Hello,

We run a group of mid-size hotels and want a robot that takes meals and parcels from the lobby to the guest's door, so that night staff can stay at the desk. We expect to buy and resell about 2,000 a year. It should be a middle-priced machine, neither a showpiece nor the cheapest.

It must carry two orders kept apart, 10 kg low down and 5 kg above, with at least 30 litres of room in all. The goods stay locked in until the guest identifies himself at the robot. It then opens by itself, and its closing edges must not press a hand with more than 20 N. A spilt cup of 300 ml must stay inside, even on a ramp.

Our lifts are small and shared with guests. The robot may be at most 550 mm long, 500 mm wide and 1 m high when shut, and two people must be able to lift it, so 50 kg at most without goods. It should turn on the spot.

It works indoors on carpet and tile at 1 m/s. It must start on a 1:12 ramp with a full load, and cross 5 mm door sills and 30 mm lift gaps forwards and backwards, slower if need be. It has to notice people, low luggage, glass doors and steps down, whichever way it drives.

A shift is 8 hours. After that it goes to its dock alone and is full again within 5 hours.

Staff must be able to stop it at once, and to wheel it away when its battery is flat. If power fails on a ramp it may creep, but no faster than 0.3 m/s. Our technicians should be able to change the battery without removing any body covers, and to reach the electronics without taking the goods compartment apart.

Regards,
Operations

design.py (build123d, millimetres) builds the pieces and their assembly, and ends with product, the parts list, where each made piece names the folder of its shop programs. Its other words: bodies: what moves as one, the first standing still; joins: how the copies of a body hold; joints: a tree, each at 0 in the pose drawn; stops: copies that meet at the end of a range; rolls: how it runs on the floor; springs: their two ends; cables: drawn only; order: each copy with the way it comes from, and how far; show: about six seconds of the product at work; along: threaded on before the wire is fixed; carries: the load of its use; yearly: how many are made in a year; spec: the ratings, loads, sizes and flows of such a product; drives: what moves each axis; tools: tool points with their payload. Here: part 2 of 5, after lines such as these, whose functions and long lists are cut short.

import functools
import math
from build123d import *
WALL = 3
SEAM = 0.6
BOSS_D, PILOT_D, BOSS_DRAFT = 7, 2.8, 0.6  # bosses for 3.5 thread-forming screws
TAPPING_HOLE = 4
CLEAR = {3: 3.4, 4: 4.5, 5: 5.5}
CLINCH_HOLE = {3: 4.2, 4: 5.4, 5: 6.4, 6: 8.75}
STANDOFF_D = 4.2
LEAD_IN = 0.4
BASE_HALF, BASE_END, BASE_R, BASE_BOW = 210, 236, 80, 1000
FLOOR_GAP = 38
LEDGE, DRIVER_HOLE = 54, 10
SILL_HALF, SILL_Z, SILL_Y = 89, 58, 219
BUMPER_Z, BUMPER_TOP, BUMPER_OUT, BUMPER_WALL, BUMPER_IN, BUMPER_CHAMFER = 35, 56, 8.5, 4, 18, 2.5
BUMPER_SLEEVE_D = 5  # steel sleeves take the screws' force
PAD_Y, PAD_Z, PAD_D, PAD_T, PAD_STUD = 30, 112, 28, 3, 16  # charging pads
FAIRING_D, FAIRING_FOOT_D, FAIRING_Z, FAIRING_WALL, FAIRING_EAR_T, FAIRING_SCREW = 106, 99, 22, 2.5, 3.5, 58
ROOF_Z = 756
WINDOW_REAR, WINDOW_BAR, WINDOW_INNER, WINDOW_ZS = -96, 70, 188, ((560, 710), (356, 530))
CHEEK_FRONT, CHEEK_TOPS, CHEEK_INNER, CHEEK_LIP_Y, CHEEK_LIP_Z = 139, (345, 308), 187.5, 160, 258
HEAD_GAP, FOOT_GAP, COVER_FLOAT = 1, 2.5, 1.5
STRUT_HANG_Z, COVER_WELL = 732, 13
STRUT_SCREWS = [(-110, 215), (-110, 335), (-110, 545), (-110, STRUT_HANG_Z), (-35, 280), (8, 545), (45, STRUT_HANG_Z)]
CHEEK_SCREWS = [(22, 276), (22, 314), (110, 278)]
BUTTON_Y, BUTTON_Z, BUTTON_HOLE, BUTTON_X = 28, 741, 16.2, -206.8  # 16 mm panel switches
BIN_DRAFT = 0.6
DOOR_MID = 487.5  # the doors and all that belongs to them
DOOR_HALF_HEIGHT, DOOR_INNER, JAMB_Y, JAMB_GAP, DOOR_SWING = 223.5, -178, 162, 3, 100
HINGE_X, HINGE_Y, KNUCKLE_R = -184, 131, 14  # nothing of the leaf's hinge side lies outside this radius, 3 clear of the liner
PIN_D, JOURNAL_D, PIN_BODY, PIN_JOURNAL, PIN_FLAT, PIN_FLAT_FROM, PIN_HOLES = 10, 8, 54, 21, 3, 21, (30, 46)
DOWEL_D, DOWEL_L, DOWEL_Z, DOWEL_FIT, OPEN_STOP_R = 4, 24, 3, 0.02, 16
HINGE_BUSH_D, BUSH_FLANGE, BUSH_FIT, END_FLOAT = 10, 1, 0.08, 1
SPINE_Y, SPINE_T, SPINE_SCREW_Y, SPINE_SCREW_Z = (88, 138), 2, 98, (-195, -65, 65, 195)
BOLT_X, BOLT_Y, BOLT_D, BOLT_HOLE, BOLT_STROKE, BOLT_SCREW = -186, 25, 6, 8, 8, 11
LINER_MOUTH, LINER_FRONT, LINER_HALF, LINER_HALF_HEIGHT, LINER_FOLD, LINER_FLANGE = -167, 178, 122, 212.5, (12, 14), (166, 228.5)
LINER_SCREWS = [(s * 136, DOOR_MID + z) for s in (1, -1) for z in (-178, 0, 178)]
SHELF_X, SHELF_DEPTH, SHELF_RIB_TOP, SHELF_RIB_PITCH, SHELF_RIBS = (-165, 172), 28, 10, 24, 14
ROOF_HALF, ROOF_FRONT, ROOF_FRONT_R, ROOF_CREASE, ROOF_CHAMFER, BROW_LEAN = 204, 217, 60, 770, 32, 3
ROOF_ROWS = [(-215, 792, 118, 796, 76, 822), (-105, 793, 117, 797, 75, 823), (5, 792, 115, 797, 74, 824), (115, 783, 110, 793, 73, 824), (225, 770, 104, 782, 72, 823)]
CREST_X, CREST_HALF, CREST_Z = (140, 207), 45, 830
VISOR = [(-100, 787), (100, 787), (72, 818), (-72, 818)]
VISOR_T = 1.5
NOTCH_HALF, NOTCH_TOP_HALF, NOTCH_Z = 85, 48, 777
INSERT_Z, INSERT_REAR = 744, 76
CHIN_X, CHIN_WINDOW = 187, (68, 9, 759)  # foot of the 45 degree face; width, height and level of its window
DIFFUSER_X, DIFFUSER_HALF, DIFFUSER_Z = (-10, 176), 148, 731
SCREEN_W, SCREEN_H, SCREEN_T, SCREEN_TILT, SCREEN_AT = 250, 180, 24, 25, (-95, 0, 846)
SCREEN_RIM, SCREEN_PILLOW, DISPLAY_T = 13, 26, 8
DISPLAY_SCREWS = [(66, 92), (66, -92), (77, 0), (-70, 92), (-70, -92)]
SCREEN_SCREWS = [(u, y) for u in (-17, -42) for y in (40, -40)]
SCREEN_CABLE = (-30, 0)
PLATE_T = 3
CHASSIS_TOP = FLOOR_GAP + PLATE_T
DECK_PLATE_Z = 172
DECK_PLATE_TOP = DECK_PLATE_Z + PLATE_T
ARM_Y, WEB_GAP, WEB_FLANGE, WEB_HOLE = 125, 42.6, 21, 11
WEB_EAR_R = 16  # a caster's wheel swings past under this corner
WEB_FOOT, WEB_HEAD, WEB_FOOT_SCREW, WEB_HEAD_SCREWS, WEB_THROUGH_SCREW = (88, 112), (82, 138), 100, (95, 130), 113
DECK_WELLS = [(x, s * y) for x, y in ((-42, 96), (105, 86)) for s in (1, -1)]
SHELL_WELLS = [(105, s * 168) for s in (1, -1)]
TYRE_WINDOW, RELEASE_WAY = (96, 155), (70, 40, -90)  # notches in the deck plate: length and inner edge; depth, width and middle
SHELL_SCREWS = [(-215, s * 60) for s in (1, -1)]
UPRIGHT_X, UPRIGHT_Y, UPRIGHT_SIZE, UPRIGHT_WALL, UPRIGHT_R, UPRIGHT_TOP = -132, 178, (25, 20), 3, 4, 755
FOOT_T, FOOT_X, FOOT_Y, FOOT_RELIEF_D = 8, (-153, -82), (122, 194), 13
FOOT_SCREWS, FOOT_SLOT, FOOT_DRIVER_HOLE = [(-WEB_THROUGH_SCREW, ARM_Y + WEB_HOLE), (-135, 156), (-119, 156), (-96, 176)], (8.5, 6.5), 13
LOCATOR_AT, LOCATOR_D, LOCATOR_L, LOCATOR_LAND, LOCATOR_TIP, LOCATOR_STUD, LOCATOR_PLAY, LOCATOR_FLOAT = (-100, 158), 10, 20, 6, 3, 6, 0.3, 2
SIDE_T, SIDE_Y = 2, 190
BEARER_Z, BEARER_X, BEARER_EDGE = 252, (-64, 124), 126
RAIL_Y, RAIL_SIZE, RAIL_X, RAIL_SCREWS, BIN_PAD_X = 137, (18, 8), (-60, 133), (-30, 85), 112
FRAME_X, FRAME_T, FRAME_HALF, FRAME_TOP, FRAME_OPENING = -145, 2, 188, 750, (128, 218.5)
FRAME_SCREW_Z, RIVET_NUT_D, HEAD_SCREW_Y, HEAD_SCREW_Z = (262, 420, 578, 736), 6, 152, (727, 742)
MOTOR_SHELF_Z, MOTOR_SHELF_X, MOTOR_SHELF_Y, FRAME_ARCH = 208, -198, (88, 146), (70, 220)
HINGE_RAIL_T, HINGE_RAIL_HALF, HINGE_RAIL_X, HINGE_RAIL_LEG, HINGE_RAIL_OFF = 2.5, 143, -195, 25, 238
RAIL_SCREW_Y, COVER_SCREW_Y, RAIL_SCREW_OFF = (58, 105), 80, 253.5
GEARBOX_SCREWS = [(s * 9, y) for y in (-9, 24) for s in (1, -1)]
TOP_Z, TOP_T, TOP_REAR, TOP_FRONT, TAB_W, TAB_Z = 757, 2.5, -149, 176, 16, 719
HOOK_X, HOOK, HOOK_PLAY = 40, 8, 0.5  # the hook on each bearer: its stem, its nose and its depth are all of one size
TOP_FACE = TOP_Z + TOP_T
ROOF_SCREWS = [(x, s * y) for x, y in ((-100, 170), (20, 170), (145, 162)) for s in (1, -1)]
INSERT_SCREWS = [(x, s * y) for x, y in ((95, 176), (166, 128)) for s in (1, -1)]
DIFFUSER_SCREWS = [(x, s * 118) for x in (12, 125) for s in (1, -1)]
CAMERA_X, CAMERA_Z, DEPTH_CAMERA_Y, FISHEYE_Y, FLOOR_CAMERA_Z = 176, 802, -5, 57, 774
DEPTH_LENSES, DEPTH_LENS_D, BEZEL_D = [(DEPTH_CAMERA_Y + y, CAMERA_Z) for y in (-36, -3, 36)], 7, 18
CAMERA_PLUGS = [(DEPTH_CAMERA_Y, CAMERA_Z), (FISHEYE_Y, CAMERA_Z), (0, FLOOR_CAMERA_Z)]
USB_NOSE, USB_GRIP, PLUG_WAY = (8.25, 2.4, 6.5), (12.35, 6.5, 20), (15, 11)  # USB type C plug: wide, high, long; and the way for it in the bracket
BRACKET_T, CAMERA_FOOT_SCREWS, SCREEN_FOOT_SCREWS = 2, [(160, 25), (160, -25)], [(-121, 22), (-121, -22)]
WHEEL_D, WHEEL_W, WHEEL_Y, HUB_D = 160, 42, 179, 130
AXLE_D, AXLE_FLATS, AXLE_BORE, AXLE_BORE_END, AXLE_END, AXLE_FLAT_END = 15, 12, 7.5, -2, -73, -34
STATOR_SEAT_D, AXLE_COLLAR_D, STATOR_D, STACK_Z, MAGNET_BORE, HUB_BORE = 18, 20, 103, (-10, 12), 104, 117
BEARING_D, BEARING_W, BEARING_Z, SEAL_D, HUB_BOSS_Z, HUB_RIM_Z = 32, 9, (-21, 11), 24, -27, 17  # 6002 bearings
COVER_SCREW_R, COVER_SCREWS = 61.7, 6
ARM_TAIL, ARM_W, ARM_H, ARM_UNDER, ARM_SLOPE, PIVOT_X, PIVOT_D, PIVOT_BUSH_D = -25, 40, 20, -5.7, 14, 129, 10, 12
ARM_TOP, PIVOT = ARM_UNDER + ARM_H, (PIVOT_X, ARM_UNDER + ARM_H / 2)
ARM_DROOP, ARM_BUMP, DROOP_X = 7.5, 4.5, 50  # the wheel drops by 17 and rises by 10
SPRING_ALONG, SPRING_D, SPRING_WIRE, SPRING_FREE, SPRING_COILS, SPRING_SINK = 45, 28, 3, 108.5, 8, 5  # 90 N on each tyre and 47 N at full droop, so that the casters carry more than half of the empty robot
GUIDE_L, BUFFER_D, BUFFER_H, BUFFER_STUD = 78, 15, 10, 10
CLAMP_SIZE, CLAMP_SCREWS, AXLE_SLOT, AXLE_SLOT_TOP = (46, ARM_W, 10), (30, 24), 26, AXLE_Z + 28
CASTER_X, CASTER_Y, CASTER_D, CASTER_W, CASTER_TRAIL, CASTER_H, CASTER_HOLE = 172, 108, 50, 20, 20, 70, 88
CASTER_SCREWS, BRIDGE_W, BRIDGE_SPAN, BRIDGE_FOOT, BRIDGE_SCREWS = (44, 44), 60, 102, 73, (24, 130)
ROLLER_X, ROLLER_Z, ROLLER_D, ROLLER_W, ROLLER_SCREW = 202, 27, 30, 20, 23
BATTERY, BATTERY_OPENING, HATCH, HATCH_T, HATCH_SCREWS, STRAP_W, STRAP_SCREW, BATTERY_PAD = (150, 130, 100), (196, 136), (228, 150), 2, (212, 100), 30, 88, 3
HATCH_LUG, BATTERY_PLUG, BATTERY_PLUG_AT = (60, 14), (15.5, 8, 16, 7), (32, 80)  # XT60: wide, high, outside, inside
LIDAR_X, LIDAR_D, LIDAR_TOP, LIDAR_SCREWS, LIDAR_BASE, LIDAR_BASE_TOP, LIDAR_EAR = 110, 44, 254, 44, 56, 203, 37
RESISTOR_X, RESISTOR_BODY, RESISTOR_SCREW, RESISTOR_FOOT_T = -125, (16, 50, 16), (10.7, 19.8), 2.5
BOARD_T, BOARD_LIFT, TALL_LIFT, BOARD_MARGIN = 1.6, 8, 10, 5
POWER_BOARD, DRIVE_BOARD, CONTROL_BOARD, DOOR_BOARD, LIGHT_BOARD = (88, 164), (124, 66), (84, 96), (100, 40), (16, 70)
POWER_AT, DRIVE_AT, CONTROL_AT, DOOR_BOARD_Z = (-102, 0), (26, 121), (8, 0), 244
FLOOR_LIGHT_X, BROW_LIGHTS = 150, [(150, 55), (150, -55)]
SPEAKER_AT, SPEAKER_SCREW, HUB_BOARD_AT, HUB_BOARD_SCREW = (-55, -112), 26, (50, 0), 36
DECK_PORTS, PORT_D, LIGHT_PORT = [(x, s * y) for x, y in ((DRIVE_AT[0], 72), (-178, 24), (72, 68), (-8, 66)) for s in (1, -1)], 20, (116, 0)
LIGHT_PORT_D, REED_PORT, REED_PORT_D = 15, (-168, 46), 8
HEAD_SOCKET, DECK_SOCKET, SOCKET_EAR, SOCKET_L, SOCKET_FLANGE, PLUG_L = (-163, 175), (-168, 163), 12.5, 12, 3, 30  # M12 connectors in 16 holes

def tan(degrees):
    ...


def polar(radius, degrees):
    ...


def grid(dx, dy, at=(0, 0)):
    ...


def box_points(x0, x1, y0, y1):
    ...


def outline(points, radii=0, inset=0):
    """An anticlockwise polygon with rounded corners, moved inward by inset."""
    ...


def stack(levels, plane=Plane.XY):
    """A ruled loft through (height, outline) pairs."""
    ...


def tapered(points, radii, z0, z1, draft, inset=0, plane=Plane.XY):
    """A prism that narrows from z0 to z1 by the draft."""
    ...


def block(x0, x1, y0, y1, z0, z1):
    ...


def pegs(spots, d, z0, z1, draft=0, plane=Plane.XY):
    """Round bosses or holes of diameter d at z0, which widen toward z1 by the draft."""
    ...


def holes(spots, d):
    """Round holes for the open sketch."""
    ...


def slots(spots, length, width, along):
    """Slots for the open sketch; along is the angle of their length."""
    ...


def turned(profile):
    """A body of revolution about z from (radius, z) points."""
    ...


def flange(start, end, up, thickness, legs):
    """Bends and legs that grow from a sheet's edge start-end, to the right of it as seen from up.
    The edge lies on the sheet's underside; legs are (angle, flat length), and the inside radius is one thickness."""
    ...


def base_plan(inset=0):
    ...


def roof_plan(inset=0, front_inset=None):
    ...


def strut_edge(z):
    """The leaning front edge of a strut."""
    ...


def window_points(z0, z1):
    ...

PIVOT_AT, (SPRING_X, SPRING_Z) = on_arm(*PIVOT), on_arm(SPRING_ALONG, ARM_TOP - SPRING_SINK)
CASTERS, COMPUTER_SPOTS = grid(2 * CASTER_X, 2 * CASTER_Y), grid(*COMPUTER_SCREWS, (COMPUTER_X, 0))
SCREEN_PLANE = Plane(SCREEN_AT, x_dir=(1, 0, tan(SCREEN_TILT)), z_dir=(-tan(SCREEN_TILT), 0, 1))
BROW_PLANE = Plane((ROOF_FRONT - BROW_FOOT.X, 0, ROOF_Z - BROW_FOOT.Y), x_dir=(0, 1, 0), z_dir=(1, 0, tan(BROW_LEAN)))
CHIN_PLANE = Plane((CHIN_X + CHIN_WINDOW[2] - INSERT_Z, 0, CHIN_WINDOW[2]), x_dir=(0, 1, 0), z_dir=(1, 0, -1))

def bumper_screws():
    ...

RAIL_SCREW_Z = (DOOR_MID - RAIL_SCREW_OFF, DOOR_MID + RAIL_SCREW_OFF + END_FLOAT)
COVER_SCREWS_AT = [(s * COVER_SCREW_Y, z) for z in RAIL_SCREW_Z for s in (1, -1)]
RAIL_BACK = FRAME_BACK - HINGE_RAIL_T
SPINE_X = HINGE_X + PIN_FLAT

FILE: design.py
def shelf_form(t):
    half = [LINER_HALF - 0.8 - (x - LINER_MOUTH) * tan(BIN_DRAFT) for x in SHELF_X]
    points = [(SHELF_X[0], -half[0]), (SHELF_X[1], -half[1]), (SHELF_X[1], half[1]), (SHELF_X[0], half[0])]
    return stack([(t, outline(points, 10, 3.2 + 0.6 * t)), (2.5 + 0.6 * t, outline(points, 10, 0.7 + t)), (SHELF_DEPTH + t, outline(points, 10, t))])


@functools.cache
def make_shelf():
    """A tray, one on the ledges and one on the bin's floor: its rim keeps goods and spilt drink in. The upper one is bonded in; the lower one slides out between the open doors."""
    ribs = [sum(SHELF_X) / 2 + SHELF_RIB_PITCH * (k - (SHELF_RIBS - 1) / 2) for k in range(SHELF_RIBS)]
    with BuildPart() as shelf:
        add(shelf_form(0))
        add(shelf_form(WALL), mode=Mode.SUBTRACT)
        with BuildPart():
            add([tapered(box_points(x - 0.9, x + 0.9, -LINER_HALF, LINER_HALF), 0, WALL - 1, SHELF_RIB_TOP, 1) for x in ribs])
            add(shelf_form(WALL / 2), mode=Mode.INTERSECT)
    return shelf.part


def screen_seat(t):
    """The hollow in which the screen's lower end lies."""
    return tapered(box_points(-160, 60, -SCREEN_W / 2 - 2, SCREEN_W / 2 + 2), 0, 60, -SCREEN_T - t, 3, -t - 4, SCREEN_PLANE)


@functools.cache
def roof_form(t):
    def section(x, edge, foot_y, foot_z, shoulder_y, shoulder_z):
        left = [(215, 730), (215, edge), (foot_y, foot_z), (shoulder_y, shoulder_z)]
        return Plane.YZ.offset(x) * outline(left + [(-y, z) for y, z in left[::-1]], [0, 0, 36, 22, 22, 36, 0, 0], t).outer_wire()

    def level(z, inset):
        return z, roof_plan(inset, t + (z - ROOF_Z) * tan(BROW_LEAN))

    knee, shoulder = ROOF_CREASE - 0.4 * t, ROOF_CREASE + ROOF_CHAMFER - 0.4 * t
    with BuildPart() as form:
        add(Solid.make_loft([section(*row) for row in ROOF_ROWS]))
        add(tapered(box_points(*CREST_X, -CREST_HALF, CREST_HALF), 8, 812, CREST_Z - t, 20, t - 5))
        add(stack([level(ROOF_Z - t, t), level(knee, t + 0.6), level(shoulder, t + ROOF_CHAMFER + 2), level(CREST_Z + 5, t + ROOF_CHAMFER + 4)]), mode=Mode.INTERSECT)
        add(screen_seat(t), mode=Mode.SUBTRACT)
    return form.part


def brow_notch(inset=0, x0=CHIN_X - 12):
    run = (NOTCH_HALF - NOTCH_TOP_HALF) / (NOTCH_Z - ROOF_Z)
    points = [(-NOTCH_HALF - 18 * run, ROOF_Z - 18), (NOTCH_HALF + 18 * run, ROOF_Z - 18), (NOTCH_TOP_HALF, NOTCH_Z), (-NOTCH_TOP_HALF, NOTCH_Z)]
    return tapered(points, [0, 0, 16, 16], x0, ROOF_FRONT + 5, 0, inset, Plane.YZ)


VISOR_RADII = [5, 5, 18, 18]


def visor_cuts():
    """The camera window's recess and opening, which a slide forms."""
    return [tapered(VISOR, VISOR_RADII, 4, -VISOR_T, 6, -0.8, BROW_PLANE), tapered(VISOR, [8, 8, 18, 18], 0, -WALL - 0.5, 6, 2.5, BROW_PLANE)]


def seat_holes():
    """Ways for the screen's screws and cable."""
    spots = lambda places: [tuple(SCREEN_PLANE.from_local_coords((*p, -SCREEN_T - WALL / 2)))[:2] for p in places]
    return pegs(spots(SCREEN_SCREWS), 6, 790, 830) + pegs(spots([SCREEN_CABLE]), 14, 790, 830)


@functools.cache
def make_roof():
    with BuildPart() as bosses:
        add(pegs(ROOF_SCREWS, BOSS_D, TOP_FACE, CREST_Z, BOSS_DRAFT))
        add(roof_form(WALL / 2), mode=Mode.INTERSECT)
        add(pegs(ROOF_SCREWS, PILOT_D, TOP_FACE, CREST_Z), mode=Mode.SUBTRACT)
    with BuildPart() as roof:
        add(roof_form(0))
        add(roof_form(WALL), mode=Mode.SUBTRACT)
        add(bosses.part)
        add([brow_notch(), *seat_holes()], mode=Mode.SUBTRACT)
        for cut in visor_cuts():
            add(cut, mode=Mode.SUBTRACT)
    return roof.part


@functools.cache
def insert_form(t):
    """The orange underside of the brow; its room opens upward."""
    def mouth(half, z):
        run = (NOTCH_HALF - NOTCH_TOP_HALF) / (NOTCH_Z - ROOF_Z)
        return [(-half - (z - 730) * run, 730), (half + (z - 730) * run, 730), (half, z), (-half, z)]

    slope = Plane(CHIN_PLANE.origin - CHIN_PLANE.z_dir * t, CHIN_PLANE.x_dir, CHIN_PLANE.z_dir)
    with BuildPart() as chin:
        add(tapered(mouth(NOTCH_TOP_HALF - 4, NOTCH_Z - 5), [0, 0, 14, 14], CHIN_X - 20, ROOF_FRONT + 5, 0, -t, Plane.YZ))
        split(bisect_by=slope, keep=Keep.TOP)
    with BuildPart() as form:
        add(stack([(INSERT_Z + t, roof_plan(7 + 0.6 * t)), (INSERT_Z + 4 + 0.6 * t, roof_plan(2 + t)), (NOTCH_Z + 5, roof_plan(1.2 + t))]))
        add(chin.part, mode=Mode.SUBTRACT)
    return form.part


def insert_top(drop=0):
    """All that lies above the insert's rim, which follows the roof's."""
    with BuildPart() as above:
        add(block(-300, 300, -300, 300, ROOF_Z - SEAM / 2 - drop, 900))
        add(brow_notch(SEAM / 2 + drop), mode=Mode.SUBTRACT)
    return above.part


def behind_insert():
    return tapered(box_points(-300, INSERT_REAR, -300, 300), 0, INSERT_Z - 1, ROOF_Z, 1)


@functools.cache
def make_brow_insert():
    width, height, level = CHIN_WINDOW
    with BuildPart() as insert:
        add(insert_form(0))
        add([insert_form(WALL), insert_top()], mode=Mode.SUBTRACT)
        add(behind_insert(), mode=Mode.SUBTRACT)
        x = CHIN_PLANE.origin.X
        add(tapered(box_points(x - height / 2, x + height / 2, -width / 2, width / 2), 2, level - 12, level + 12, 0), mode=Mode.SUBTRACT)
        # opening over the diffuser, bosses and ways for a driver
        add(tapered(box_points(INSERT_REAR - 20, DIFFUSER_X[1] - 16, 12 - DIFFUSER_HALF, DIFFUSER_HALF - 12), 18, INSERT_Z - 1, INSERT_Z + WALL + 1, 1), mode=Mode.SUBTRACT)
        add(pegs(INSERT_SCREWS, BOSS_D, TOP_Z, INSERT_Z + 1, BOSS_DRAFT))
        add(pegs(INSERT_SCREWS, PILOT_D, TOP_Z, INSERT_Z + WALL), mode=Mode.SUBTRACT)
        add(pegs(ROOF_SCREWS[4:], 9, INSERT_Z - 1, INSERT_Z + WALL + 1), mode=Mode.SUBTRACT)
    return insert.part


DIFFUSER_WALL = 2.5


def diffuser_form(t):
    return tapered(box_points(*DIFFUSER_X, -DIFFUSER_HALF, DIFFUSER_HALF), 30, INSERT_Z + t, DIFFUSER_Z + t, 4, t)


@functools.cache
def make_light_diffuser():
    with BuildPart() as diffuser:
        add(diffuser_form(0))
        add(diffuser_form(DIFFUSER_WALL), mode=Mode.SUBTRACT)
        add(pegs(DIFFUSER_SCREWS, BOSS_D, TOP_Z, DIFFUSER_Z + 1, BOSS_DRAFT))
        add(pegs(DIFFUSER_SCREWS, PILOT_D + 0.1, TOP_Z, DIFFUSER_Z + DIFFUSER_WALL), mode=Mode.SUBTRACT)
    return diffuser.part


@functools.cache
def screen_form(t):
    """In the screen's own frame: the glass lies at z = 0, x runs up the slope."""
    points = box_points(-SCREEN_H / 2, SCREEN_H / 2, -SCREEN_W / 2, SCREEN_W / 2)
    floor = box_points(SCREEN_PILLOW - SCREEN_H / 2, SCREEN_H / 2 - SCREEN_PILLOW, SCREEN_PILLOW - SCREEN_W / 2, SCREEN_W / 2 - SCREEN_PILLOW)
    with BuildPart() as form:
        add(stack([(t - SCREEN_T, outline(floor, 14, 0.2 * t)), (0.7 * t - SCREEN_RIM, outline(points, 10, t + 0.5)), (t, outline(points, 10, t))]))
        add(pegs(DISPLAY_SCREWS, 6.5 + 1.6 * t, t - DISPLAY_T - WALL, -SCREEN_T - 1, 1), mode=Mode.SUBTRACT)
    return form.part


@functools.cache
def make_screen_housing():
    with BuildPart() as housing:
        add(screen_form(0))
        add(screen_form(WALL), mode=Mode.SUBTRACT)
        add(pegs(SCREEN_SCREWS, BOSS_D, -DISPLAY_T - 2, 1 - SCREEN_T, BOSS_DRAFT))
        add(pegs(SCREEN_SCREWS, PILOT_D, 0, -SCREEN_T - 1) + pegs([SCREEN_CABLE], 14, -SCREEN_T - 1, -SCREEN_RIM), mode=Mode.SUBTRACT)
        add(pegs(DISPLAY_SCREWS, CLEAR[3], 0, -SCREEN_RIM), mode=Mode.SUBTRACT)
    return housing.part


@functools.cache
def bumper_form(t):
    return stack([(BUMPER_Z + 0.75 * t, base_plan(2.5 + 0.6 * t - BUMPER_OUT)), (BUMPER_Z + 3 + 0.5 * t, base_plan(t + 0.4 - BUMPER_OUT)), (BUMPER_TOP + t, base_plan(t - BUMPER_OUT))])


@functools.cache
def make_bumper():
    with BuildPart() as bumper:
        add(bumper_form(0))
        add(bumper_form(BUMPER_WALL), mode=Mode.SUBTRACT)
        chamfer(bumper.faces().sort_by(Axis.Z)[-1].outer_wire().edges(), BUMPER_CHAMFER)
        add(stack([(BUMPER_Z - 1, base_plan(BUMPER_IN)), (FLOOR_GAP + 1, base_plan(BUMPER_IN + 0.1))]), mode=Mode.SUBTRACT)
        add(tapered(box_points(-300, SILL_HALF + 1, -300, 300), 0, BUMPER_TOP + 1, BUMPER_Z - 1, -1), mode=Mode.SUBTRACT)
        add(pegs(CASTERS[:2], FAIRING_D + 2, BUMPER_Z - 1, FLOOR_GAP + 1, 1), mode=Mode.SUBTRACT)
        add(pegs(bumper_screws(), BUMPER_SLEEVE_D + 0.1, BUMPER_Z - 1, FLOOR_GAP + 1), mode=Mode.SUBTRACT)
    return bumper.part


FAIRING_EARS = [(0, s * FAIRING_SCREW) for s in (1, -1)]


def fairing_form(t):
    return turned([(0, FAIRING_Z), (FAIRING_FOOT_D / 2 - t, FAIRING_Z), (FAIRING_D / 2 - t, FLOOR_GAP), (0, FLOOR_GAP)])


@functools.cache
def make_caster_fairing():
    """The dark cone under the chassis in which a caster swivels."""
    with BuildPart() as fairing:
        add(fairing_form(0))
        add(tapered(box_points(-5, 5, -FAIRING_SCREW - 5, FAIRING_SCREW + 5), 4, FLOOR_GAP, FLOOR_GAP - FAIRING_EAR_T, 1))
        add([fairing_form(FAIRING_WALL), *pegs(FAIRING_EARS, CLEAR[3], FAIRING_Z, FLOOR_GAP)], mode=Mode.SUBTRACT)
    return fairing.part


def make_camera_window():
    with BuildPart() as window:
        extrude(outline(VISOR, VISOR_RADII), VISOR_T)
        add(pegs(DEPTH_LENSES, DEPTH_LENS_D, 0, VISOR_T) + pegs([(FISHEYE_Y, CAMERA_Z)], BEZEL_D, 0, VISOR_T), mode=Mode.SUBTRACT)
    return window.part


def make_floor_window():
    with BuildPart() as window:
        with BuildSketch():
            RectangleRounded(CHIN_WINDOW[0] + 6, 20, 3)
        extrude(amount=VISOR_T)
    return window.part


# ================================================================ frame and running gear
def board_holes(size, at=(0, 0)):
    if size == LIGHT_BOARD:
        return [(at[0], at[1] + s * (size[1] / 2 - BOARD_MARGIN)) for s in (1, -1)]
    return grid(size[0] - 2 * BOARD_MARGIN, size[1] - 2 * BOARD_MARGIN, at)


SIDES = (1, -1)
WEB_HOLE_YS = [s * (ARM_Y + k * WEB_HOLE) for s in SIDES for k in SIDES]
WEB_NUT_Y = WEB_GAP / 2 + PLATE_T - WEB_HOLE
WEB_FOOT_SPOTS = [p for s in SIDES for p in grid(2 * WEB_FOOT_SCREW, WEB_GAP + 2 * WEB_NUT_Y, (0, s * ARM_Y))]
FOOT_RELIEFS = [(-x, ARM_Y + WEB_HOLE) for x in WEB_HEAD_SCREWS]
LOCATOR_SPOTS = [(LOCATOR_AT[0], s * LOCATOR_AT[1]) for s in SIDES]
FOOT_SPOTS = [(x, s * y) for s in SIDES for x, y in FOOT_SCREWS]
DECK_SPOTS = [(s * x, y) for y in WEB_HOLE_YS for x in WEB_HEAD_SCREWS for s in SIDES]
FAIRING_SPOTS = [(x, y + ear) for x, y in CASTERS for _, ear in FAIRING_EARS]
RESISTOR_EARS = [(s * RESISTOR_SCREW[0], s * RESISTOR_SCREW[1]) for s in SIDES]
RESISTOR_SPOTS = [(RESISTOR_X + x, y) for x, y in RESISTOR_EARS]
HEAD_SOCKETS = [(HEAD_SOCKET[0], s * HEAD_SOCKET[1]) for s in SIDES]
BRIDGE_SPOTS = [p for at in CASTERS for p in grid(*BRIDGE_SCREWS, at)]
DECK_BOARD_SPOTS = [p for size, at in ((POWER_BOARD, POWER_AT), (CONTROL_BOARD, CONTROL_AT), *((DRIVE_BOARD, (DRIVE_AT[0], s * DRIVE_AT[1])) for s in SIDES)) for p in board_holes(size, at)]
FLOOR_LIGHT_SPOTS = [p for s in SIDES for p in board_holes(LIGHT_BOARD, (s * FLOOR_LIGHT_X, 0))]
BROW_LIGHT_SPOTS = [p for at in BROW_LIGHTS for p in board_holes(LIGHT_BOARD, at)]
BUMPER_SPOTS = [(s * x, s * y) for s in SIDES for x, y in bumper_screws()]
ROLLER_SPOTS = grid(2 * ROLLER_X, 2 * ROLLER_SCREW)
STRAP_SPOTS = [(s * STRAP_SCREW, 0) for s in SIDES]
SPEAKER_SPOTS = [(SPEAKER_AT[0] + s * SPEAKER_SCREW, SPEAKER_AT[1]) for s in SIDES]
HUB_BOARD_SPOTS = [(HUB_BOARD_AT[0], s * HUB_BOARD_SCREW) for s in SIDES]
STOP_SPOTS, DROOP_SPOTS = ([(x, s * ARM_Y) for s in SIDES] for x in (SPRING_X, DROOP_X))
SPACER_SPOTS = SHELL_WELLS + DECK_WELLS
LIDAR_SPOTS, LIDAR_EAR_SPOTS = grid(LIDAR_SCREWS, LIDAR_SCREWS, (LIDAR_X, 0)), [(LIDAR_X, s * LIDAR_EAR) for s in SIDES]
FRAME_SPOTS, HEAD_SPOTS = ([(s * y, z) for s in SIDES for z in levels] for y, levels in ((UPRIGHT_Y, FRAME_SCREW_Z), (HEAD_SCREW_Y, HEAD_SCREW_Z)))
RAIL_SPOTS = [(s * y, z) for z in RAIL_SCREW_Z for y in RAIL_SCREW_Y for s in SIDES]
GEARBOX_SPOTS = [(HINGE_X + x, s * (HINGE_Y - y)) for s in SIDES for x, y in GEARBOX_SCREWS]
BOLT_SPOTS = [(BOLT_X, s * BOLT_Y + k * BOLT_SCREW) for s in SIDES for k in SIDES]
DEPTH_CAMERA_SPOTS = [(DEPTH_CAMERA_Y + s * 22.5, CAMERA_Z) for s in SIDES]
FISHEYE_SPOTS = [(FISHEYE_Y + s * 11.5, CAMERA_Z) for s in SIDES]
FLOOR_CAMERA_SPOTS = [(s * 25, FLOOR_CAMERA_Z) for s in SIDES]
REED_PORTS = [(REED_PORT[0], s * REED_PORT[1]) for s in SIDES]
SILL_TOP = DOOR_MID - HINGE_RAIL_OFF
WEB_FOOT_NUTS, WEB_HEAD_NUTS = ([(s * x, y) for s in SIDES for x in row] for row, y in (([WEB_FOOT_SCREW], PLATE_T - WEB_NUT_Y), (WEB_HEAD_SCREWS, WEB_NUT_Y)))
SOCKET_HEADS = {3: (5.5, 3, 2.5), 4: (7, 4, 3), 5: (8.5, 5, 4), 6: (10, 6, 5)}  # ISO 4762: across, high, key
# At full swing the dowel across each hinge pin meets the head of an M6 screw in the rail.
OPEN_STOP = Vector(HINGE_X, HINGE_Y) + polar(OPEN_STOP_R, 90 - DOOR_SWING - math.degrees(math.asin((SOCKET_HEADS[6][0] + DOWEL_D + DOWEL_FIT) / 2 / OPEN_STOP_R)))
OPEN_STOP_SPOTS = [(OPEN_STOP.X, s * OPEN_STOP.Y) for s in SIDES]


@functools.cache
def make_chassis_plate():
    with BuildPart() as plate:
        with BuildSketch(Plane.XY.offset(FLOOR_GAP)):
            add(base_plan(4.5))
            with Locations([(0, s * BASE_HALF) for s in SIDES]):
                RectangleRounded(WHEEL_D + 10, 2 * (BASE_HALF - 152), 6, mode=Mode.SUBTRACT)
                # a wheel drops out through here with its axle, once the clamp is off
                RectangleRounded(CLAMP_SIZE[0] + 26, 2 * (BASE_HALF - ARM_Y + ARM_W / 2 + 2), 3, mode=Mode.SUBTRACT)
            RectangleRounded(*BATTERY_OPENING, 4, mode=Mode.SUBTRACT)
            with Locations([(s * ROLLER_X, 0) for s in SIDES]):
                RectangleRounded(ROLLER_D + 2, ROLLER_W + 8, 3, mode=Mode.SUBTRACT)
            with Locations([(s * FLOOR_LIGHT_X, 0) for s in SIDES]):
                RectangleRounded(LIGHT_BOARD[0] + 2, LIGHT_BOARD[1] - 22, 3, mode=Mode.SUBTRACT)
            for spots, d in ((CASTERS, CASTER_HOLE), (WEB_FOOT_SPOTS + BRIDGE_SPOTS, CLEAR[5]), (DROOP_SPOTS, CLEAR[4]), (LIDAR_EAR_SPOTS, DRIVER_HOLE), (FOOT_SPOTS, FOOT_DRIVER_HOLE),
                             (grid(*HATCH_SCREWS) + ROLLER_SPOTS, CLINCH_HOLE[4]), (BUMPER_SPOTS + FAIRING_SPOTS, 3), (FLOOR_LIGHT_SPOTS, STANDOFF_D)):
                add(holes(spots, d), mode=Mode.SUBTRACT)
        extrude(amount=PLATE_T)
    return plate.part


@functools.cache
def make_chassis_web():
    """Two of these stand beside each swing arm, their upper flanges facing and their feet turned away from it."""
    low, high, leg = CHASSIS_TOP + 2 * PLATE_T, DECK_PLATE_Z - 2 * PLATE_T, WEB_FLANGE - 2 * PLATE_T
    ear_x, ear_z = WEB_FOOT[1] + PLATE_T, CHASSIS_TOP + 0.5
    half = [(ear_x, low), (ear_x, ear_z), (WEB_HEAD[1], ear_z), (WEB_HEAD[1], high)]
    with BuildPart() as web:
        with BuildSketch(Plane.XZ):
            add(outline(half + [(-x, z) for x, z in half[::-1]], [0, 2, WEB_EAR_R, 0, 0, WEB_EAR_R, 2, 0]))
            with Locations((0, low)):
                SlotOverall(2 * (AXLE_SLOT_TOP - low), AXLE_SLOT, rotation=90, mode=Mode.SUBTRACT)
            for x, z, size in ((44, 130, (58, 40)), (105, 110, (36, 70))):
                with Locations([(s * x, z) for s in SIDES]):
                    RectangleRounded(*size, 10, mode=Mode.SUBTRACT)
            add(holes([(s * PIVOT_AT[0], PIVOT_AT[1]) for s in SIDES], PIVOT_D), mode=Mode.SUBTRACT)
        extrude(amount=-PLATE_T)
        for x0, x1 in (WEB_FOOT, (-WEB_FOOT[1], -WEB_FOOT[0])):
            add(flange((x1, 0, low), (x0, 0, low), (0, 1, 0), PLATE_T, [(-90, leg)]))
        for x0, x1 in (WEB_HEAD, (-WEB_HEAD[1], -WEB_HEAD[0])):
            add(flange((x0, 0, high), (x1, 0, high), (0, 1, 0), PLATE_T, [(90, leg)]))
        add(pegs(WEB_FOOT_NUTS, CLINCH_HOLE[5], CHASSIS_TOP, low) + pegs(WEB_HEAD_NUTS, CLINCH_HOLE[5], high, DECK_PLATE_Z), mode=Mode.SUBTRACT)
        with BuildSketch(Plane.XY.offset(DECK_PLATE_Z)):
            add(slots([(s * WEB_THROUGH_SCREW, WEB_NUT_Y) for s in SIDES], *FOOT_SLOT, 90))
        extrude(amount=-PLATE_T, mode=Mode.SUBTRACT)
    return web.part


def hat(width, span, top, foot_z, foot_end, thickness):
    """A hat section across y: its crown's underside at top, its feet on foot_z."""
    edge = span / 2 - thickness
    legs = [(-90, top - foot_z - 3 * thickness), (90, foot_end - span / 2 - 2 * thickness)]
    return [block(-width / 2, width / 2, -edge, edge, top, top + thickness),
            *(solid for s in SIDES for solid in flange((s * width / 2, s * edge, top), (-s * width / 2, s * edge, top), (0, 0, 1), thickness, legs))]


@functools.cache
def make_caster_bridge():
    with BuildPart() as bridge:
        add(hat(BRIDGE_W, BRIDGE_SPAN, CASTER_H, CHASSIS_TOP, BRIDGE_FOOT, PLATE_T))
        add(pegs(grid(*CASTER_SCREWS), CLINCH_HOLE[5], CASTER_H, CASTER_H + PLATE_T) + pegs(grid(*BRIDGE_SCREWS), CLINCH_HOLE[5], CHASSIS_TOP, CHASSIS_TOP + PLATE_T), mode=Mode.SUBTRACT)
    return bridge.part

def make_battery_hatch():
    """Two lugs hold the battery sideways."""
    under, root = FLOOR_GAP - HATCH_T, BATTERY[1] / 2 + 0.3 - HATCH_T
    with BuildPart() as hatch:
        with BuildSketch(Plane.XY.offset(under)):
            RectangleRounded(*HATCH, 10)
            add(holes(grid(*HATCH_SCREWS) + STRAP_SPOTS, CLEAR[4]), mode=Mode.SUBTRACT)
            with Locations([(0, s * HATCH[1] / 2) for s in SIDES]):
                Rectangle(HATCH_LUG[0] + 2 * HATCH_T, HATCH[1] - 2 * root, mode=Mode.SUBTRACT)
        extrude(amount=HATCH_T)
        for s in SIDES:
            add(flange((s * HATCH_LUG[0] / 2, s * root, under), (-s * HATCH_LUG[0] / 2, s * root, under), (0, 0, 1), HATCH_T, [(90, HATCH_LUG[1])]))
    return hatch.part


def make_battery_strap():
    with BuildPart() as strap:
        add(hat(STRAP_W, BATTERY[0] + 1, BATTERY[2] + BATTERY_PAD, 0, STRAP_SCREW + 8, HATCH_T))
        add(pegs([(y, x) for x, y in STRAP_SPOTS], CLINCH_HOLE[4], 0, HATCH_T), mode=Mode.SUBTRACT)
    return strap.part


@functools.cache
def make_deck_plate():
    seat = LOCATOR_D + LOCATOR_PLAY
    with BuildPart() as plate:
        with BuildSketch(Plane.XY.offset(DECK_PLATE_Z)):
            add(base_plan(13))
            with Locations((LIDAR_X, 0)):
                RectangleRounded(LIDAR_BASE + 2, LIDAR_BASE + 2, 6, mode=Mode.SUBTRACT)
            # a tyre that rides hard on its bump stop rises into these
            with Locations([(0, s * BASE_HALF) for s in SIDES]):
                RectangleRounded(TYRE_WINDOW[0], 2 * (BASE_HALF - TYRE_WINDOW[1]), 6, mode=Mode.SUBTRACT)
            # the push-mode switch, the charging pads' studs and the rear sensors pass here as the shell goes on
            with Locations((-BASE_END, RELEASE_WAY[2])):
                RectangleRounded(2 * RELEASE_WAY[0], RELEASE_WAY[1], 3, mode=Mode.SUBTRACT)
            with Locations((-BASE_END, 0)):
                RectangleRounded(2 * (PAD_STUD + 6), 2 * PAD_Y + 16, 3, mode=Mode.SUBTRACT)
            for spots, d in ((DECK_SPOTS + STOP_SPOTS, CLEAR[5]), (SHELL_SCREWS + LIDAR_EAR_SPOTS, CLINCH_HOLE[4]), (RESISTOR_SPOTS, CLINCH_HOLE[3]), (LOCATOR_SPOTS[:1], seat),
                             (SPACER_SPOTS + COMPUTER_SPOTS, CLEAR[4]), (DECK_BOARD_SPOTS, STANDOFF_D), (DECK_PORTS, PORT_D), ([DECK_SOCKET], BUTTON_HOLE)):
                add(holes(spots, d), mode=Mode.SUBTRACT)
            add(slots(FOOT_SPOTS, *FOOT_SLOT, 90) + slots(LOCATOR_SPOTS[1:], seat + 2 * LOCATOR_FLOAT, seat, 90), mode=Mode.SUBTRACT)
        extrude(amount=PLATE_T)
    return plate.part


def make_lidar_plate():
    """It hangs under the deck behind the computer: with the pack out, the lidar drops, moves back and leaves by the battery's opening."""
    side, ear = LIDAR_BASE / 2, LIDAR_EAR + 7
    half = [(side, side), (10, ear), (-10, ear), (-side, side)]
    with BuildPart() as plate:
        with BuildSketch(Plane.XY.offset(DECK_PLATE_Z)):
            add(outline([(LIDAR_X + s * x, s * y) for s in SIDES for x, y in half], 4))
            add(holes(LIDAR_SPOTS, CLEAR[3]) + holes(LIDAR_EAR_SPOTS, CLEAR[4]) + holes([(LIDAR_X, 0)], PORT_D), mode=Mode.SUBTRACT)
        extrude(amount=-PLATE_T)
    return plate.part


UPRIGHT_FOOT = DECK_PLATE_TOP + FOOT_T


@functools.cache
def make_upright():
    """About its own axis; the rear wall takes rivet nuts for the rear frame."""
    with BuildPart() as upright:
        with BuildSketch(Plane.XY.offset(UPRIGHT_FOOT)):
            RectangleRounded(*UPRIGHT_SIZE, UPRIGHT_R)
            RectangleRounded(*(size - 2 * UPRIGHT_WALL for size in UPRIGHT_SIZE), UPRIGHT_R - UPRIGHT_WALL, mode=Mode.SUBTRACT)
        extrude(amount=UPRIGHT_TOP - UPRIGHT_FOOT)
        add(pegs([(0, z) for z in FRAME_SCREW_Z], RIVET_NUT_D, -UPRIGHT_SIZE[0], 0, 0, Plane.YZ), mode=Mode.SUBTRACT)
    return upright.part


def make_upright_foot():
    """The left one; turned over, it is the right one. It carries a locating pin, clears two screw heads on the deck, and is screwed down from under the robot."""
    with BuildPart() as foot:
        with BuildSketch():
            add(outline(box_points(*FOOT_X, *FOOT_Y), [5, 5, 5, 14]))
            add(holes(FOOT_RELIEFS, FOOT_RELIEF_D) + holes([*FOOT_SCREWS, LOCATOR_AT], 5), mode=Mode.SUBTRACT)
            add(holes([(UPRIGHT_X, UPRIGHT_Y)], 8), mode=Mode.SUBTRACT)
        extrude(amount=FOOT_T / 2, both=True)
    return foot.part


@functools.cache
def make_right_bearer():
    """The plate inside a strut and its cheek; its flange carries the bin, and its hook holds the head down."""
    root, back, low, margin = BEARER_Z + 2 * SIDE_T, UPRIGHT_X - 6, UPRIGHT_FOOT + 6, 7
    hole, sliding = TAPPING_HOLE + 0.2, [spot for spot in STRUT_SCREWS if spot[1] < STRUT_HANG_Z]
    shoulder = CHEEK_TOPS[0] - 10
    points = [(back, low), (FOOT_X[1], low), (FOOT_X[1], root), (BEARER_X[1] + 6, root), (BEARER_X[1] + 6, CHEEK_TOPS[1] - 8), (strut_edge(shoulder) - margin, shoulder), (strut_edge(TOP_Z) - margin, TOP_Z)]
    stem, nose, throat = HOOK_X + HOOK, HOOK_X + 2 * HOOK, TOP_FACE + HOOK_PLAY
    points += [(stem, TOP_Z), (stem, throat), (nose, throat), (nose, throat + HOOK), (HOOK_X, throat + HOOK), (HOOK_X, TOP_Z), (back, TOP_Z)]
    with BuildPart() as bearer:
        with BuildSketch(Plane.XZ.offset(SIDE_Y)):
            add(outline(points, [2, 4, 8, 2, 6, 4, 2, 0, 0, 2, 2, 2, 0, 2]))
            add([outline(window_points(*zs), 10, -3) for zs in WINDOW_ZS], mode=Mode.SUBTRACT)
            add(holes([spot for spot in STRUT_SCREWS + CHEEK_SCREWS if spot not in sliding], hole) + slots(sliding, hole + 2 * COVER_FLOAT, hole, 90), mode=Mode.SUBTRACT)
        extrude(amount=-SIDE_T)
        add(flange((BEARER_X[1], -SIDE_Y, root), (BEARER_X[0], -SIDE_Y, root), (0, 1, 0), SIDE_T, [(90, SIDE_Y - 2 * SIDE_T - BEARER_EDGE)]))
        add(pegs([(x, -RAIL_Y) for x in RAIL_SCREWS], CLEAR[4], BEARER_Z, root), mode=Mode.SUBTRACT)
    return bearer.part


def make_left_bearer():
    return mirror(make_right_bearer(), Plane.XZ)


def make_bin_rail():
    with BuildPart() as rail:
        with BuildSketch(Plane.YZ.offset(RAIL_X[0])):
            Rectangle(*RAIL_SIZE)
        extrude(amount=RAIL_X[1] - RAIL_X[0])
        with Locations([(x, 0, RAIL_SIZE[1] / 2) for x in RAIL_SCREWS]):
            Hole(4 / 2)
    return rail.part


@functools.cache
def make_rear_frame():
    root = MOTOR_SHELF_Z + 2 * FRAME_T
    with BuildPart() as frame:
        with BuildSketch(Plane.YZ.offset(FRAME_X)):
            add(outline(box_points(-FRAME_HALF, FRAME_HALF, root, FRAME_TOP), 5))
            with Locations((0, DOOR_MID)):
                RectangleRounded(2 * FRAME_OPENING[0], 2 * FRAME_OPENING[1], 8, mode=Mode.SUBTRACT)
            add(outline(box_points(-FRAME_ARCH[0], FRAME_ARCH[0], root - 10, FRAME_ARCH[1]), 4), mode=Mode.SUBTRACT)
            for spots, d in ((FRAME_SPOTS, CLEAR[4]), (HEAD_SPOTS, CLEAR[5]), (LINER_SCREWS, TAPPING_HOLE + 0.2), (RAIL_SPOTS + COVER_SCREWS_AT, CLINCH_HOLE[4]),
                             (board_holes(DOOR_BOARD, (0, DOOR_BOARD_Z)), STANDOFF_D)):
                add(holes(spots, d), mode=Mode.SUBTRACT)
        extrude(amount=-FRAME_T)
        # two shelves for the door motors; the couplings take up what the folds put out of line
        for y0, y1 in (MOTOR_SHELF_Y, (-MOTOR_SHELF_Y[1], -MOTOR_SHELF_Y[0])):
            add(flange((FRAME_X, y1, root), (FRAME_X, y0, root), (-1, 0, 0), FRAME_T, [(90, FRAME_X - 2 * FRAME_T - MOTOR_SHELF_X)]))
        add(pegs([(HINGE_X, s * HINGE_Y) for s in SIDES], 8, MOTOR_SHELF_Z, root) + pegs(GEARBOX_SPOTS, CLEAR[3], MOTOR_SHELF_Z, root), mode=Mode.SUBTRACT)
    return frame.part


@functools.cache
def make_hinge_rail():
    """The sill, about the doors' middle height; turned over, it is the header."""
    t, under = HINGE_RAIL_T, -HINGE_RAIL_OFF - HINGE_RAIL_T
    with BuildPart() as rail:
        with BuildSketch(Plane.XY.offset(under)):
            add(outline(box_points(HINGE_RAIL_X, RAIL_BACK - t, -HINGE_RAIL_HALF, HINGE_RAIL_HALF), [8, 0, 0, 8]))
            for spots, d in (([(HINGE_X, s * HINGE_Y) for s in SIDES], HINGE_BUSH_D), ([(BOLT_X, s * BOLT_Y) for s in SIDES], BOLT_D + 0.6), (BOLT_SPOTS, CLEAR[3]),
                             (REED_PORTS, REED_PORT_D), (OPEN_STOP_SPOTS, CLINCH_HOLE[6])):
                add(holes(spots, d), mode=Mode.SUBTRACT)
        extrude(amount=t)
        add(flange((RAIL_BACK - t, -HINGE_RAIL_HALF, under), (RAIL_BACK - t, HINGE_RAIL_HALF, under), (0, 0, 1), t, [(-90, HINGE_RAIL_LEG - 2 * t)]))
        with BuildSketch(Plane.YZ.offset(RAIL_BACK)):
            add(holes([(s * y, -RAIL_SCREW_OFF) for s in SIDES for y in (*RAIL_SCREW_Y, COVER_SCREW_Y)], CLEAR[4]))
        extrude(amount=t, mode=Mode.SUBTRACT)
    return rail.part


PIN_SHOULDER = HINGE_RAIL_OFF - BUSH_FLANGE
PIN_SPOTS = [(HINGE_Y, s * (PIN_SHOULDER - z)) for s in (-1, 1) for z in PIN_HOLES]


def make_door_spine():
    """The steel strip that ties a leaf to its two pins."""
    half = PIN_SHOULDER - PIN_FLAT_FROM - 1
    with BuildPart() as spine:
        with BuildSketch(Plane.YZ.offset(SPINE_X)):
            add(outline(box_points(*SPINE_Y, -half, half), 4))
            add(holes(PIN_SPOTS, CLEAR[3]) + holes([(SPINE_SCREW_Y, z) for z in SPINE_SCREW_Z], TAPPING_HOLE + 0.2), mode=Mode.SUBTRACT)
            with Locations([((SPINE_Y[0] + SPINE_Y[1]) / 2 + 3, z) for z in (-125, 0, 125)]):
                SlotOverall(85, 20, rotation=90, mode=Mode.SUBTRACT)
        extrude(amount=SPINE_T)
    return spine.part


PIN_PLAY, JOURNAL_FLAT, JOURNAL_FLAT_END = 0.05, 3.3, 13


def hinge_pin_profile():
    r, j = PIN_D / 2, (JOURNAL_D - PIN_PLAY) / 2
    return [(0, -PIN_JOURNAL), (j - 0.5, -PIN_JOURNAL), (j, 0.5 - PIN_JOURNAL), (j, 0), (r, 0), (r, PIN_BODY - 0.5), (r - 0.5, PIN_BODY), (0, PIN_BODY)]


@functools.cache
def make_hinge_pin():
    with BuildPart() as pin:
        add(turned(hinge_pin_profile()))
        # flats for the spine and for the clutch
        add([block(PIN_FLAT, PIN_D, -PIN_D, PIN_D, PIN_FLAT_FROM, PIN_BODY), block(JOURNAL_FLAT, PIN_D, -PIN_D, PIN_D, -PIN_JOURNAL, JOURNAL_FLAT_END - PIN_JOURNAL)], mode=Mode.SUBTRACT)
        add(pegs([(0, z) for z in PIN_HOLES], 3, -PIN_D, PIN_D, 0, Plane.YZ) + pegs([(0, DOWEL_Z)], DOWEL_D, -PIN_D, PIN_D, 0, Plane.XZ), mode=Mode.SUBTRACT)
    return pin.part


@functools.cache
def make_top_plate():
    """It drops over the bearers' hooks and slides back under them, until its two tabs meet the rear frame."""
    root, half = FRAME_X + 2 * TOP_T, SIDE_Y + 5
    with BuildPart() as plate:
        with BuildSketch(Plane.XY.offset(TOP_Z)):
            # an ear at each rear corner takes a socket
            back, ear = HEAD_SOCKET[0] - SOCKET_EAR, (HEAD_SOCKET[1] - SOCKET_EAR, HEAD_SOCKET[1] + SOCKET_EAR)
            left = [(TOP_FRONT, half), (TOP_REAR, half), (TOP_REAR, ear[1]), (back, ear[1]), (back, ear[0]), (TOP_REAR, ear[0])]
            radii = [40, 3, 2, SOCKET_EAR - 0.5, SOCKET_EAR - 0.5, 0]
            add(outline(left + [(x, -y) for x, y in left[::-1]], radii + radii[::-1]))
            with Locations([(TOP_REAR, s * HEAD_SCREW_Y) for s in SIDES]):
                Rectangle(2 * (root - TOP_REAR), TAB_W + 2 * TOP_T, mode=Mode.SUBTRACT)
            with Locations([(HOOK_X, s * (SIDE_Y - SIDE_T / 2)) for s in SIDES]):
                RectangleRounded(2 * (HOOK + HOOK_PLAY), SIDE_T + 2 * HOOK_PLAY, 0.5, mode=Mode.SUBTRACT)
            for spots, d in ((ROOF_SCREWS + INSERT_SCREWS + DIFFUSER_SCREWS, TAPPING_HOLE + 0.2), (CAMERA_FOOT_SCREWS + SCREEN_FOOT_SCREWS, CLEAR[4]), (BROW_LIGHT_SPOTS, STANDOFF_D),
                             (SPEAKER_SPOTS + HUB_BOARD_SPOTS, CLEAR[3]), (HEAD_SOCKETS, BUTTON_HOLE), ([LIGHT_PORT], LIGHT_PORT_D), ([SPEAKER_AT], 34)):
                add(holes(spots, d), mode=Mode.SUBTRACT)
        extrude(amount=TOP_T)
        for y in (HEAD_SCREW_Y, -HEAD_SCREW_Y):
            add(flange((root, y + TAB_W / 2, TOP_Z), (root, y - TAB_W / 2, TOP_Z), (0, 0, 1), TOP_T, [(-90, TOP_Z - TOP_T - TAB_Z)]))
        add(pegs(HEAD_SPOTS, CLINCH_HOLE[4], FRAME_X, FRAME_X + TOP_T, 0, Plane.YZ), mode=Mode.SUBTRACT)
    return plate.part


def make_camera_bracket():
    """The cameras' plugs pass through it: by two open notches, and by a slot."""
    root, half = CAMERA_X - 2 * BRACKET_T, 73.5
    with BuildPart() as bracket:
        with BuildSketch(Plane.XY.offset(TOP_FACE)):
            add(outline(box_points(root - 22, root, -half, half), [4, 0, 0, 4]))
            add(holes(CAMERA_FOOT_SCREWS, CLINCH_HOLE[4]), mode=Mode.SUBTRACT)
        extrude(amount=BRACKET_T)
        add(flange((root, -half, TOP_FACE), (root, half, TOP_FACE), (0, 0, 1), BRACKET_T, [(90, CAMERA_Z + 9 - TOP_FACE - 2 * BRACKET_T)]))
        with BuildSketch(Plane.YZ.offset(CAMERA_X)):
            add(holes(DEPTH_CAMERA_SPOTS + FISHEYE_SPOTS + FLOOR_CAMERA_SPOTS, CLEAR[3]))
            with Locations([(y, z + PLUG_WAY[1]) for y, z in CAMERA_PLUGS[:2]]):
                RectangleRounded(PLUG_WAY[0], 3 * PLUG_WAY[1], 2)
            add(slots(CAMERA_PLUGS[2:], PLUG_WAY[0] + 5, PLUG_WAY[1], 0))
        extrude(amount=-BRACKET_T, mode=Mode.SUBTRACT)
    return bracket.part


SCREEN_BRACKET_FACE = -SCREEN_T - WALL - BRACKET_T


def make_screen_bracket():
    low, high, half, face = -54, -9, 52, SCREEN_PLANE.offset(SCREEN_BRACKET_FACE)
    bend = face.from_local_coords((low, 0, -BRACKET_T))
    with BuildPart() as bracket:
        with BuildSketch(face):
            add(outline(box_points(low, high, -half, half), [0, 4, 4, 0]))
            add(holes(SCREEN_SCREWS, TAPPING_HOLE + 0.2) + holes([SCREEN_CABLE], 26), mode=Mode.SUBTRACT)
        extrude(amount=BRACKET_T)
        add(flange(face.from_local_coords((low, half)), face.from_local_coords((low, -half)), face.z_dir, BRACKET_T, [(SCREEN_TILT - 90, bend.Z - TOP_FACE - 2 * BRACKET_T), (-90, 17)]))
        add(pegs(SCREEN_FOOT_SCREWS, CLINCH_HOLE[4], TOP_FACE, TOP_FACE + BRACKET_T), mode=Mode.SUBTRACT)
    return bracket.part


ARM_POCKET, ARM_POCKET_R, SPRING_SEAT_D = (70, 112, 22, 14), 6, SPRING_D + 2  # the pocket: from, to, width, depth


@functools.cache
def make_swing_arm():
    """About the axle's centre, along its own length; the axle is clamped into it from below, and the spring's seat is level when it slopes."""
    with BuildPart() as arm:
        with BuildSketch(Plane.XZ):
            add(outline(box_points(ARM_TAIL, PIVOT_X, ARM_UNDER, ARM_TOP)))
            add(holes([PIVOT], ARM_H))
        extrude(amount=ARM_W / 2, both=True)
        # seats for the axle and the spring, and a pocket that saves weight
        add(block(-AXLE_D / 2, AXLE_D / 2, -ARM_W, ARM_W, ARM_UNDER, AXLE_FLATS / 2), mode=Mode.SUBTRACT)
        with BuildSketch(Plane.XY.offset(ARM_UNDER)):
            add(outline(box_points(*ARM_POCKET[:2], -ARM_POCKET[2] / 2, ARM_POCKET[2] / 2), ARM_POCKET_R))
        extrude(amount=ARM_POCKET[3], mode=Mode.SUBTRACT)
        with BuildSketch(Plane((SPRING_ALONG, 0, ARM_TOP - SPRING_SINK), z_dir=(-tan(ARM_SLOPE), 0, 1))):
            Circle(SPRING_SEAT_D / 2)
        extrude(amount=ARM_H, mode=Mode.SUBTRACT)
        with Locations([(*spot, ARM_TOP) for spot in grid(*CLAMP_SCREWS)]):
            Hole(5 / 2)
        add(pegs([PIVOT], PIVOT_BUSH_D, -ARM_W, ARM_W, 0, Plane.XZ), mode=Mode.SUBTRACT)
        chamfer([e for e in arm.edges().filter_by(GeomType.CIRCLE) if abs(e.arc_center.Y) > ARM_W / 2 - 1 and e.is_closed], LEAD_IN)
    return arm.part


def make_axle_clamp():
    with BuildPart() as clamp:
        with BuildSketch():
            RectangleRounded(*CLAMP_SIZE[:2], 4)
            add(holes(grid(*CLAMP_SCREWS), CLEAR[5]), mode=Mode.SUBTRACT)
        extrude(amount=CLAMP_SIZE[2])
    return clamp.part


PIVOT_SPAN, PIVOT_HEAD, PIVOT_GROOVE, PIVOT_END = WEB_GAP + 2 * PLATE_T + 0.8, (14, 2.5), (8, 1.1), 3.5


def pivot_pin_profile():
    r, head, end = (PIVOT_D - PIN_PLAY) / 2, PIVOT_HEAD[0] / 2, PIVOT_SPAN + PIVOT_END
    return [(0, -PIVOT_HEAD[1]), (head, -PIVOT_HEAD[1]), (head, 0), (r, 0), (r, end - 0.8), (r - 0.8, end), (0, end)]


def make_pivot_pin():
    with BuildPart() as pin:
        add(turned(pivot_pin_profile()))
        add(turned(box_points(PIVOT_GROOVE[0] / 2, PIVOT_D, PIVOT_SPAN, PIVOT_SPAN + PIVOT_GROOVE[1])), mode=Mode.SUBTRACT)
    return pin.part


GUIDE_TAP_DEPTH, GUIDE_DRILL_DEPTH = 12, 15


def tapped_hole(d, pitch, thread, depth):
    """Blind, from z = 0 downward."""
    core = (d - pitch) / 2
    return turned([(0, 0), (d / 2, 0), (d / 2, -thread), (core, -thread), (core, -depth), (0, -depth - core * tan(31))])


def guide_profile():
    spigot, stem = SPRING_D / 2 - SPRING_WIRE - 0.5, 7
    return [(0, -GUIDE_L), (stem - 0.5, -GUIDE_L), (stem, 0.5 - GUIDE_L), (stem, -9), (spigot, -5.5), (spigot, 0), (0, 0)]


def make_spring_guide():
    """It hangs under the deck, centres the spring and carries the bump stop."""
    with BuildPart() as guide:
        add(turned(guide_profile()))
        add([tapped_hole(5, 0.8, GUIDE_TAP_DEPTH, GUIDE_DRILL_DEPTH), Pos(0, 0, -GUIDE_L) * Rot(180, 0, 0) * tapped_hole(4, 0.7, GUIDE_TAP_DEPTH, GUIDE_DRILL_DEPTH)], mode=Mode.SUBTRACT)
    return guide.part


def make_wheel_spring():
    with BuildPart() as spring:
        with BuildSketch():
            Circle(SPRING_D / 2)
            Circle(SPRING_D / 2 - SPRING_WIRE, mode=Mode.SUBTRACT)
        extrude(amount=DECK_PLATE_Z - SPRING_Z)
    return spring.part


def pad_profile():
    return [(0, PAD_T), (PAD_D / 2 - 1, PAD_T), (PAD_D / 2, PAD_T - 1), (PAD_D / 2, 0), (2.5, 0), (2.5, 0.6 - PAD_STUD), (1.9, -PAD_STUD), (0, -PAD_STUD)]


def make_charging_pad():
    with BuildPart() as pad:
        add(turned(pad_profile()))
    return pad.part


# ================================================================ hub motor; z runs outboard from the middle of the tyre
BEARING_PLAY, STATOR_FIT, WASHER_GAP = 0.012, 0.04, 0.5  # the inner rings slide on g6 journals, and a wave washer takes up the lengths' errors
LEAD_SLOT_Z, LEAD_SLOT, LEAD_GAP, LEAD_BOARD_R = -6, (10, 7), 26, (23.5, 33)  # the leads' way: slot in the axle, gap in the encoder head, board on the stator
BEARING_SEAT_D = BEARING_D - 0.02  # N7, as the outer rings turn
HUB_DRAFT, CAST_STOCK, SPIGOT, SPIGOT_D, COVER_DOME = 0.8, 0.4, 3, HUB_BORE - 0.06, 4
COVER_SPOTS = [tuple(polar(COVER_SCREW_R, 360 / COVER_SCREWS * k + 22))[:2] for k in range(COVER_SCREWS)]
COVER_FACE = WHEEL_W / 2


def axle_profile():
    journal, seat, collar, stub = (AXLE_D - BEARING_PLAY) / 2, (STATOR_SEAT_D + STATOR_FIT) / 2, AXLE_COLLAR_D / 2, AXLE_D / 2 - 0.05
    inner, outer, end = BEARING_Z[0] + BEARING_W, BEARING_Z[1] - WASHER_GAP, BEARING_Z[1] + BEARING_W
    return [(0, AXLE_END), (stub - 0.8, AXLE_END), (stub, AXLE_END + 0.8), (stub, HUB_BOSS_Z - 2), (journal, HUB_BOSS_Z - 1), (journal, inner), (collar, inner), (collar, 0),
            (seat, 0), (seat, outer - 0.5), (seat - 0.5, outer), (journal, outer), (journal, end - 0.6), (journal - 0.6, end), (0, end)]


@functools.cache
def make_axle():
    with BuildPart() as axle:
        add(turned(axle_profile()))
        add([block(-AXLE_D, AXLE_D, s * AXLE_FLATS / 2, s * AXLE_D, AXLE_END, AXLE_FLAT_END) for s in SIDES], mode=Mode.SUBTRACT)
        # the leads run in through the bore and out beside the stator
        add(turned([(0, AXLE_END), (AXLE_BORE / 2, AXLE_END), (AXLE_BORE / 2, AXLE_BORE_END), (0, AXLE_BORE_END + AXLE_BORE / 2 * tan(20))]), mode=Mode.SUBTRACT)
        with BuildSketch(Plane.XZ):
            with Locations((0, LEAD_SLOT_Z)):
                SlotOverall(*LEAD_SLOT, rotation=90)
        extrude(amount=AXLE_D, mode=Mode.SUBTRACT)
    return axle.part


def hub_outside(z):
    return HUB_D / 2 - (HUB_RIM_Z - z) * tan(HUB_DRAFT)


HUB_TAP_DEPTH, HUB_DRILL_DEPTH = 8, 11


@functools.cache
def make_hub(cast=False):
    """A cup with the inner bearing and the seal in its floor. As cast, it has stock on the faces that are turned."""
    stock, floor, bore, mouth = CAST_STOCK * cast, -WHEEL_W / 2, HUB_BORE / 2, BEARING_Z[0] + BEARING_W
    outside = [(SEAL_D / 2 - 2 * stock, HUB_BOSS_Z), (18.5, HUB_BOSS_Z), (20.5, floor), (hub_outside(floor), floor), (hub_outside(HUB_RIM_Z + stock), HUB_RIM_Z + stock)]
    magnet_seat = [(bore - stock / 2, HUB_RIM_Z + stock)] if cast else [(bore + LEAD_IN, HUB_RIM_Z), (bore, HUB_RIM_Z - LEAD_IN), (bore, STACK_Z[0] - 1)]
    web = [(bore - 1, STACK_Z[0] - 1), (bore - 1.2, floor + 5), (bore - 2.7, floor + 3.5), (22.5, floor + 3.5), (21, floor + 5), (20.6, mouth)]
    bearing_seat = [(BEARING_SEAT_D / 2 - stock, mouth)] if cast else [(BEARING_SEAT_D / 2 + LEAD_IN, mouth), (BEARING_SEAT_D / 2, mouth - LEAD_IN)]
    shoulder = [(BEARING_SEAT_D / 2 - 2 * stock, BEARING_Z[0] + stock), (SEAL_D / 2 - stock, BEARING_Z[0] + stock)]
    with BuildPart() as hub:
        add(turned(outside + magnet_seat + web + bearing_seat + shoulder))
        if not cast:
            add([Pos(*spot, HUB_RIM_Z) * tapped_hole(3, 0.5, HUB_TAP_DEPTH, HUB_DRILL_DEPTH) for spot in COVER_SPOTS], mode=Mode.SUBTRACT)
    return hub.part
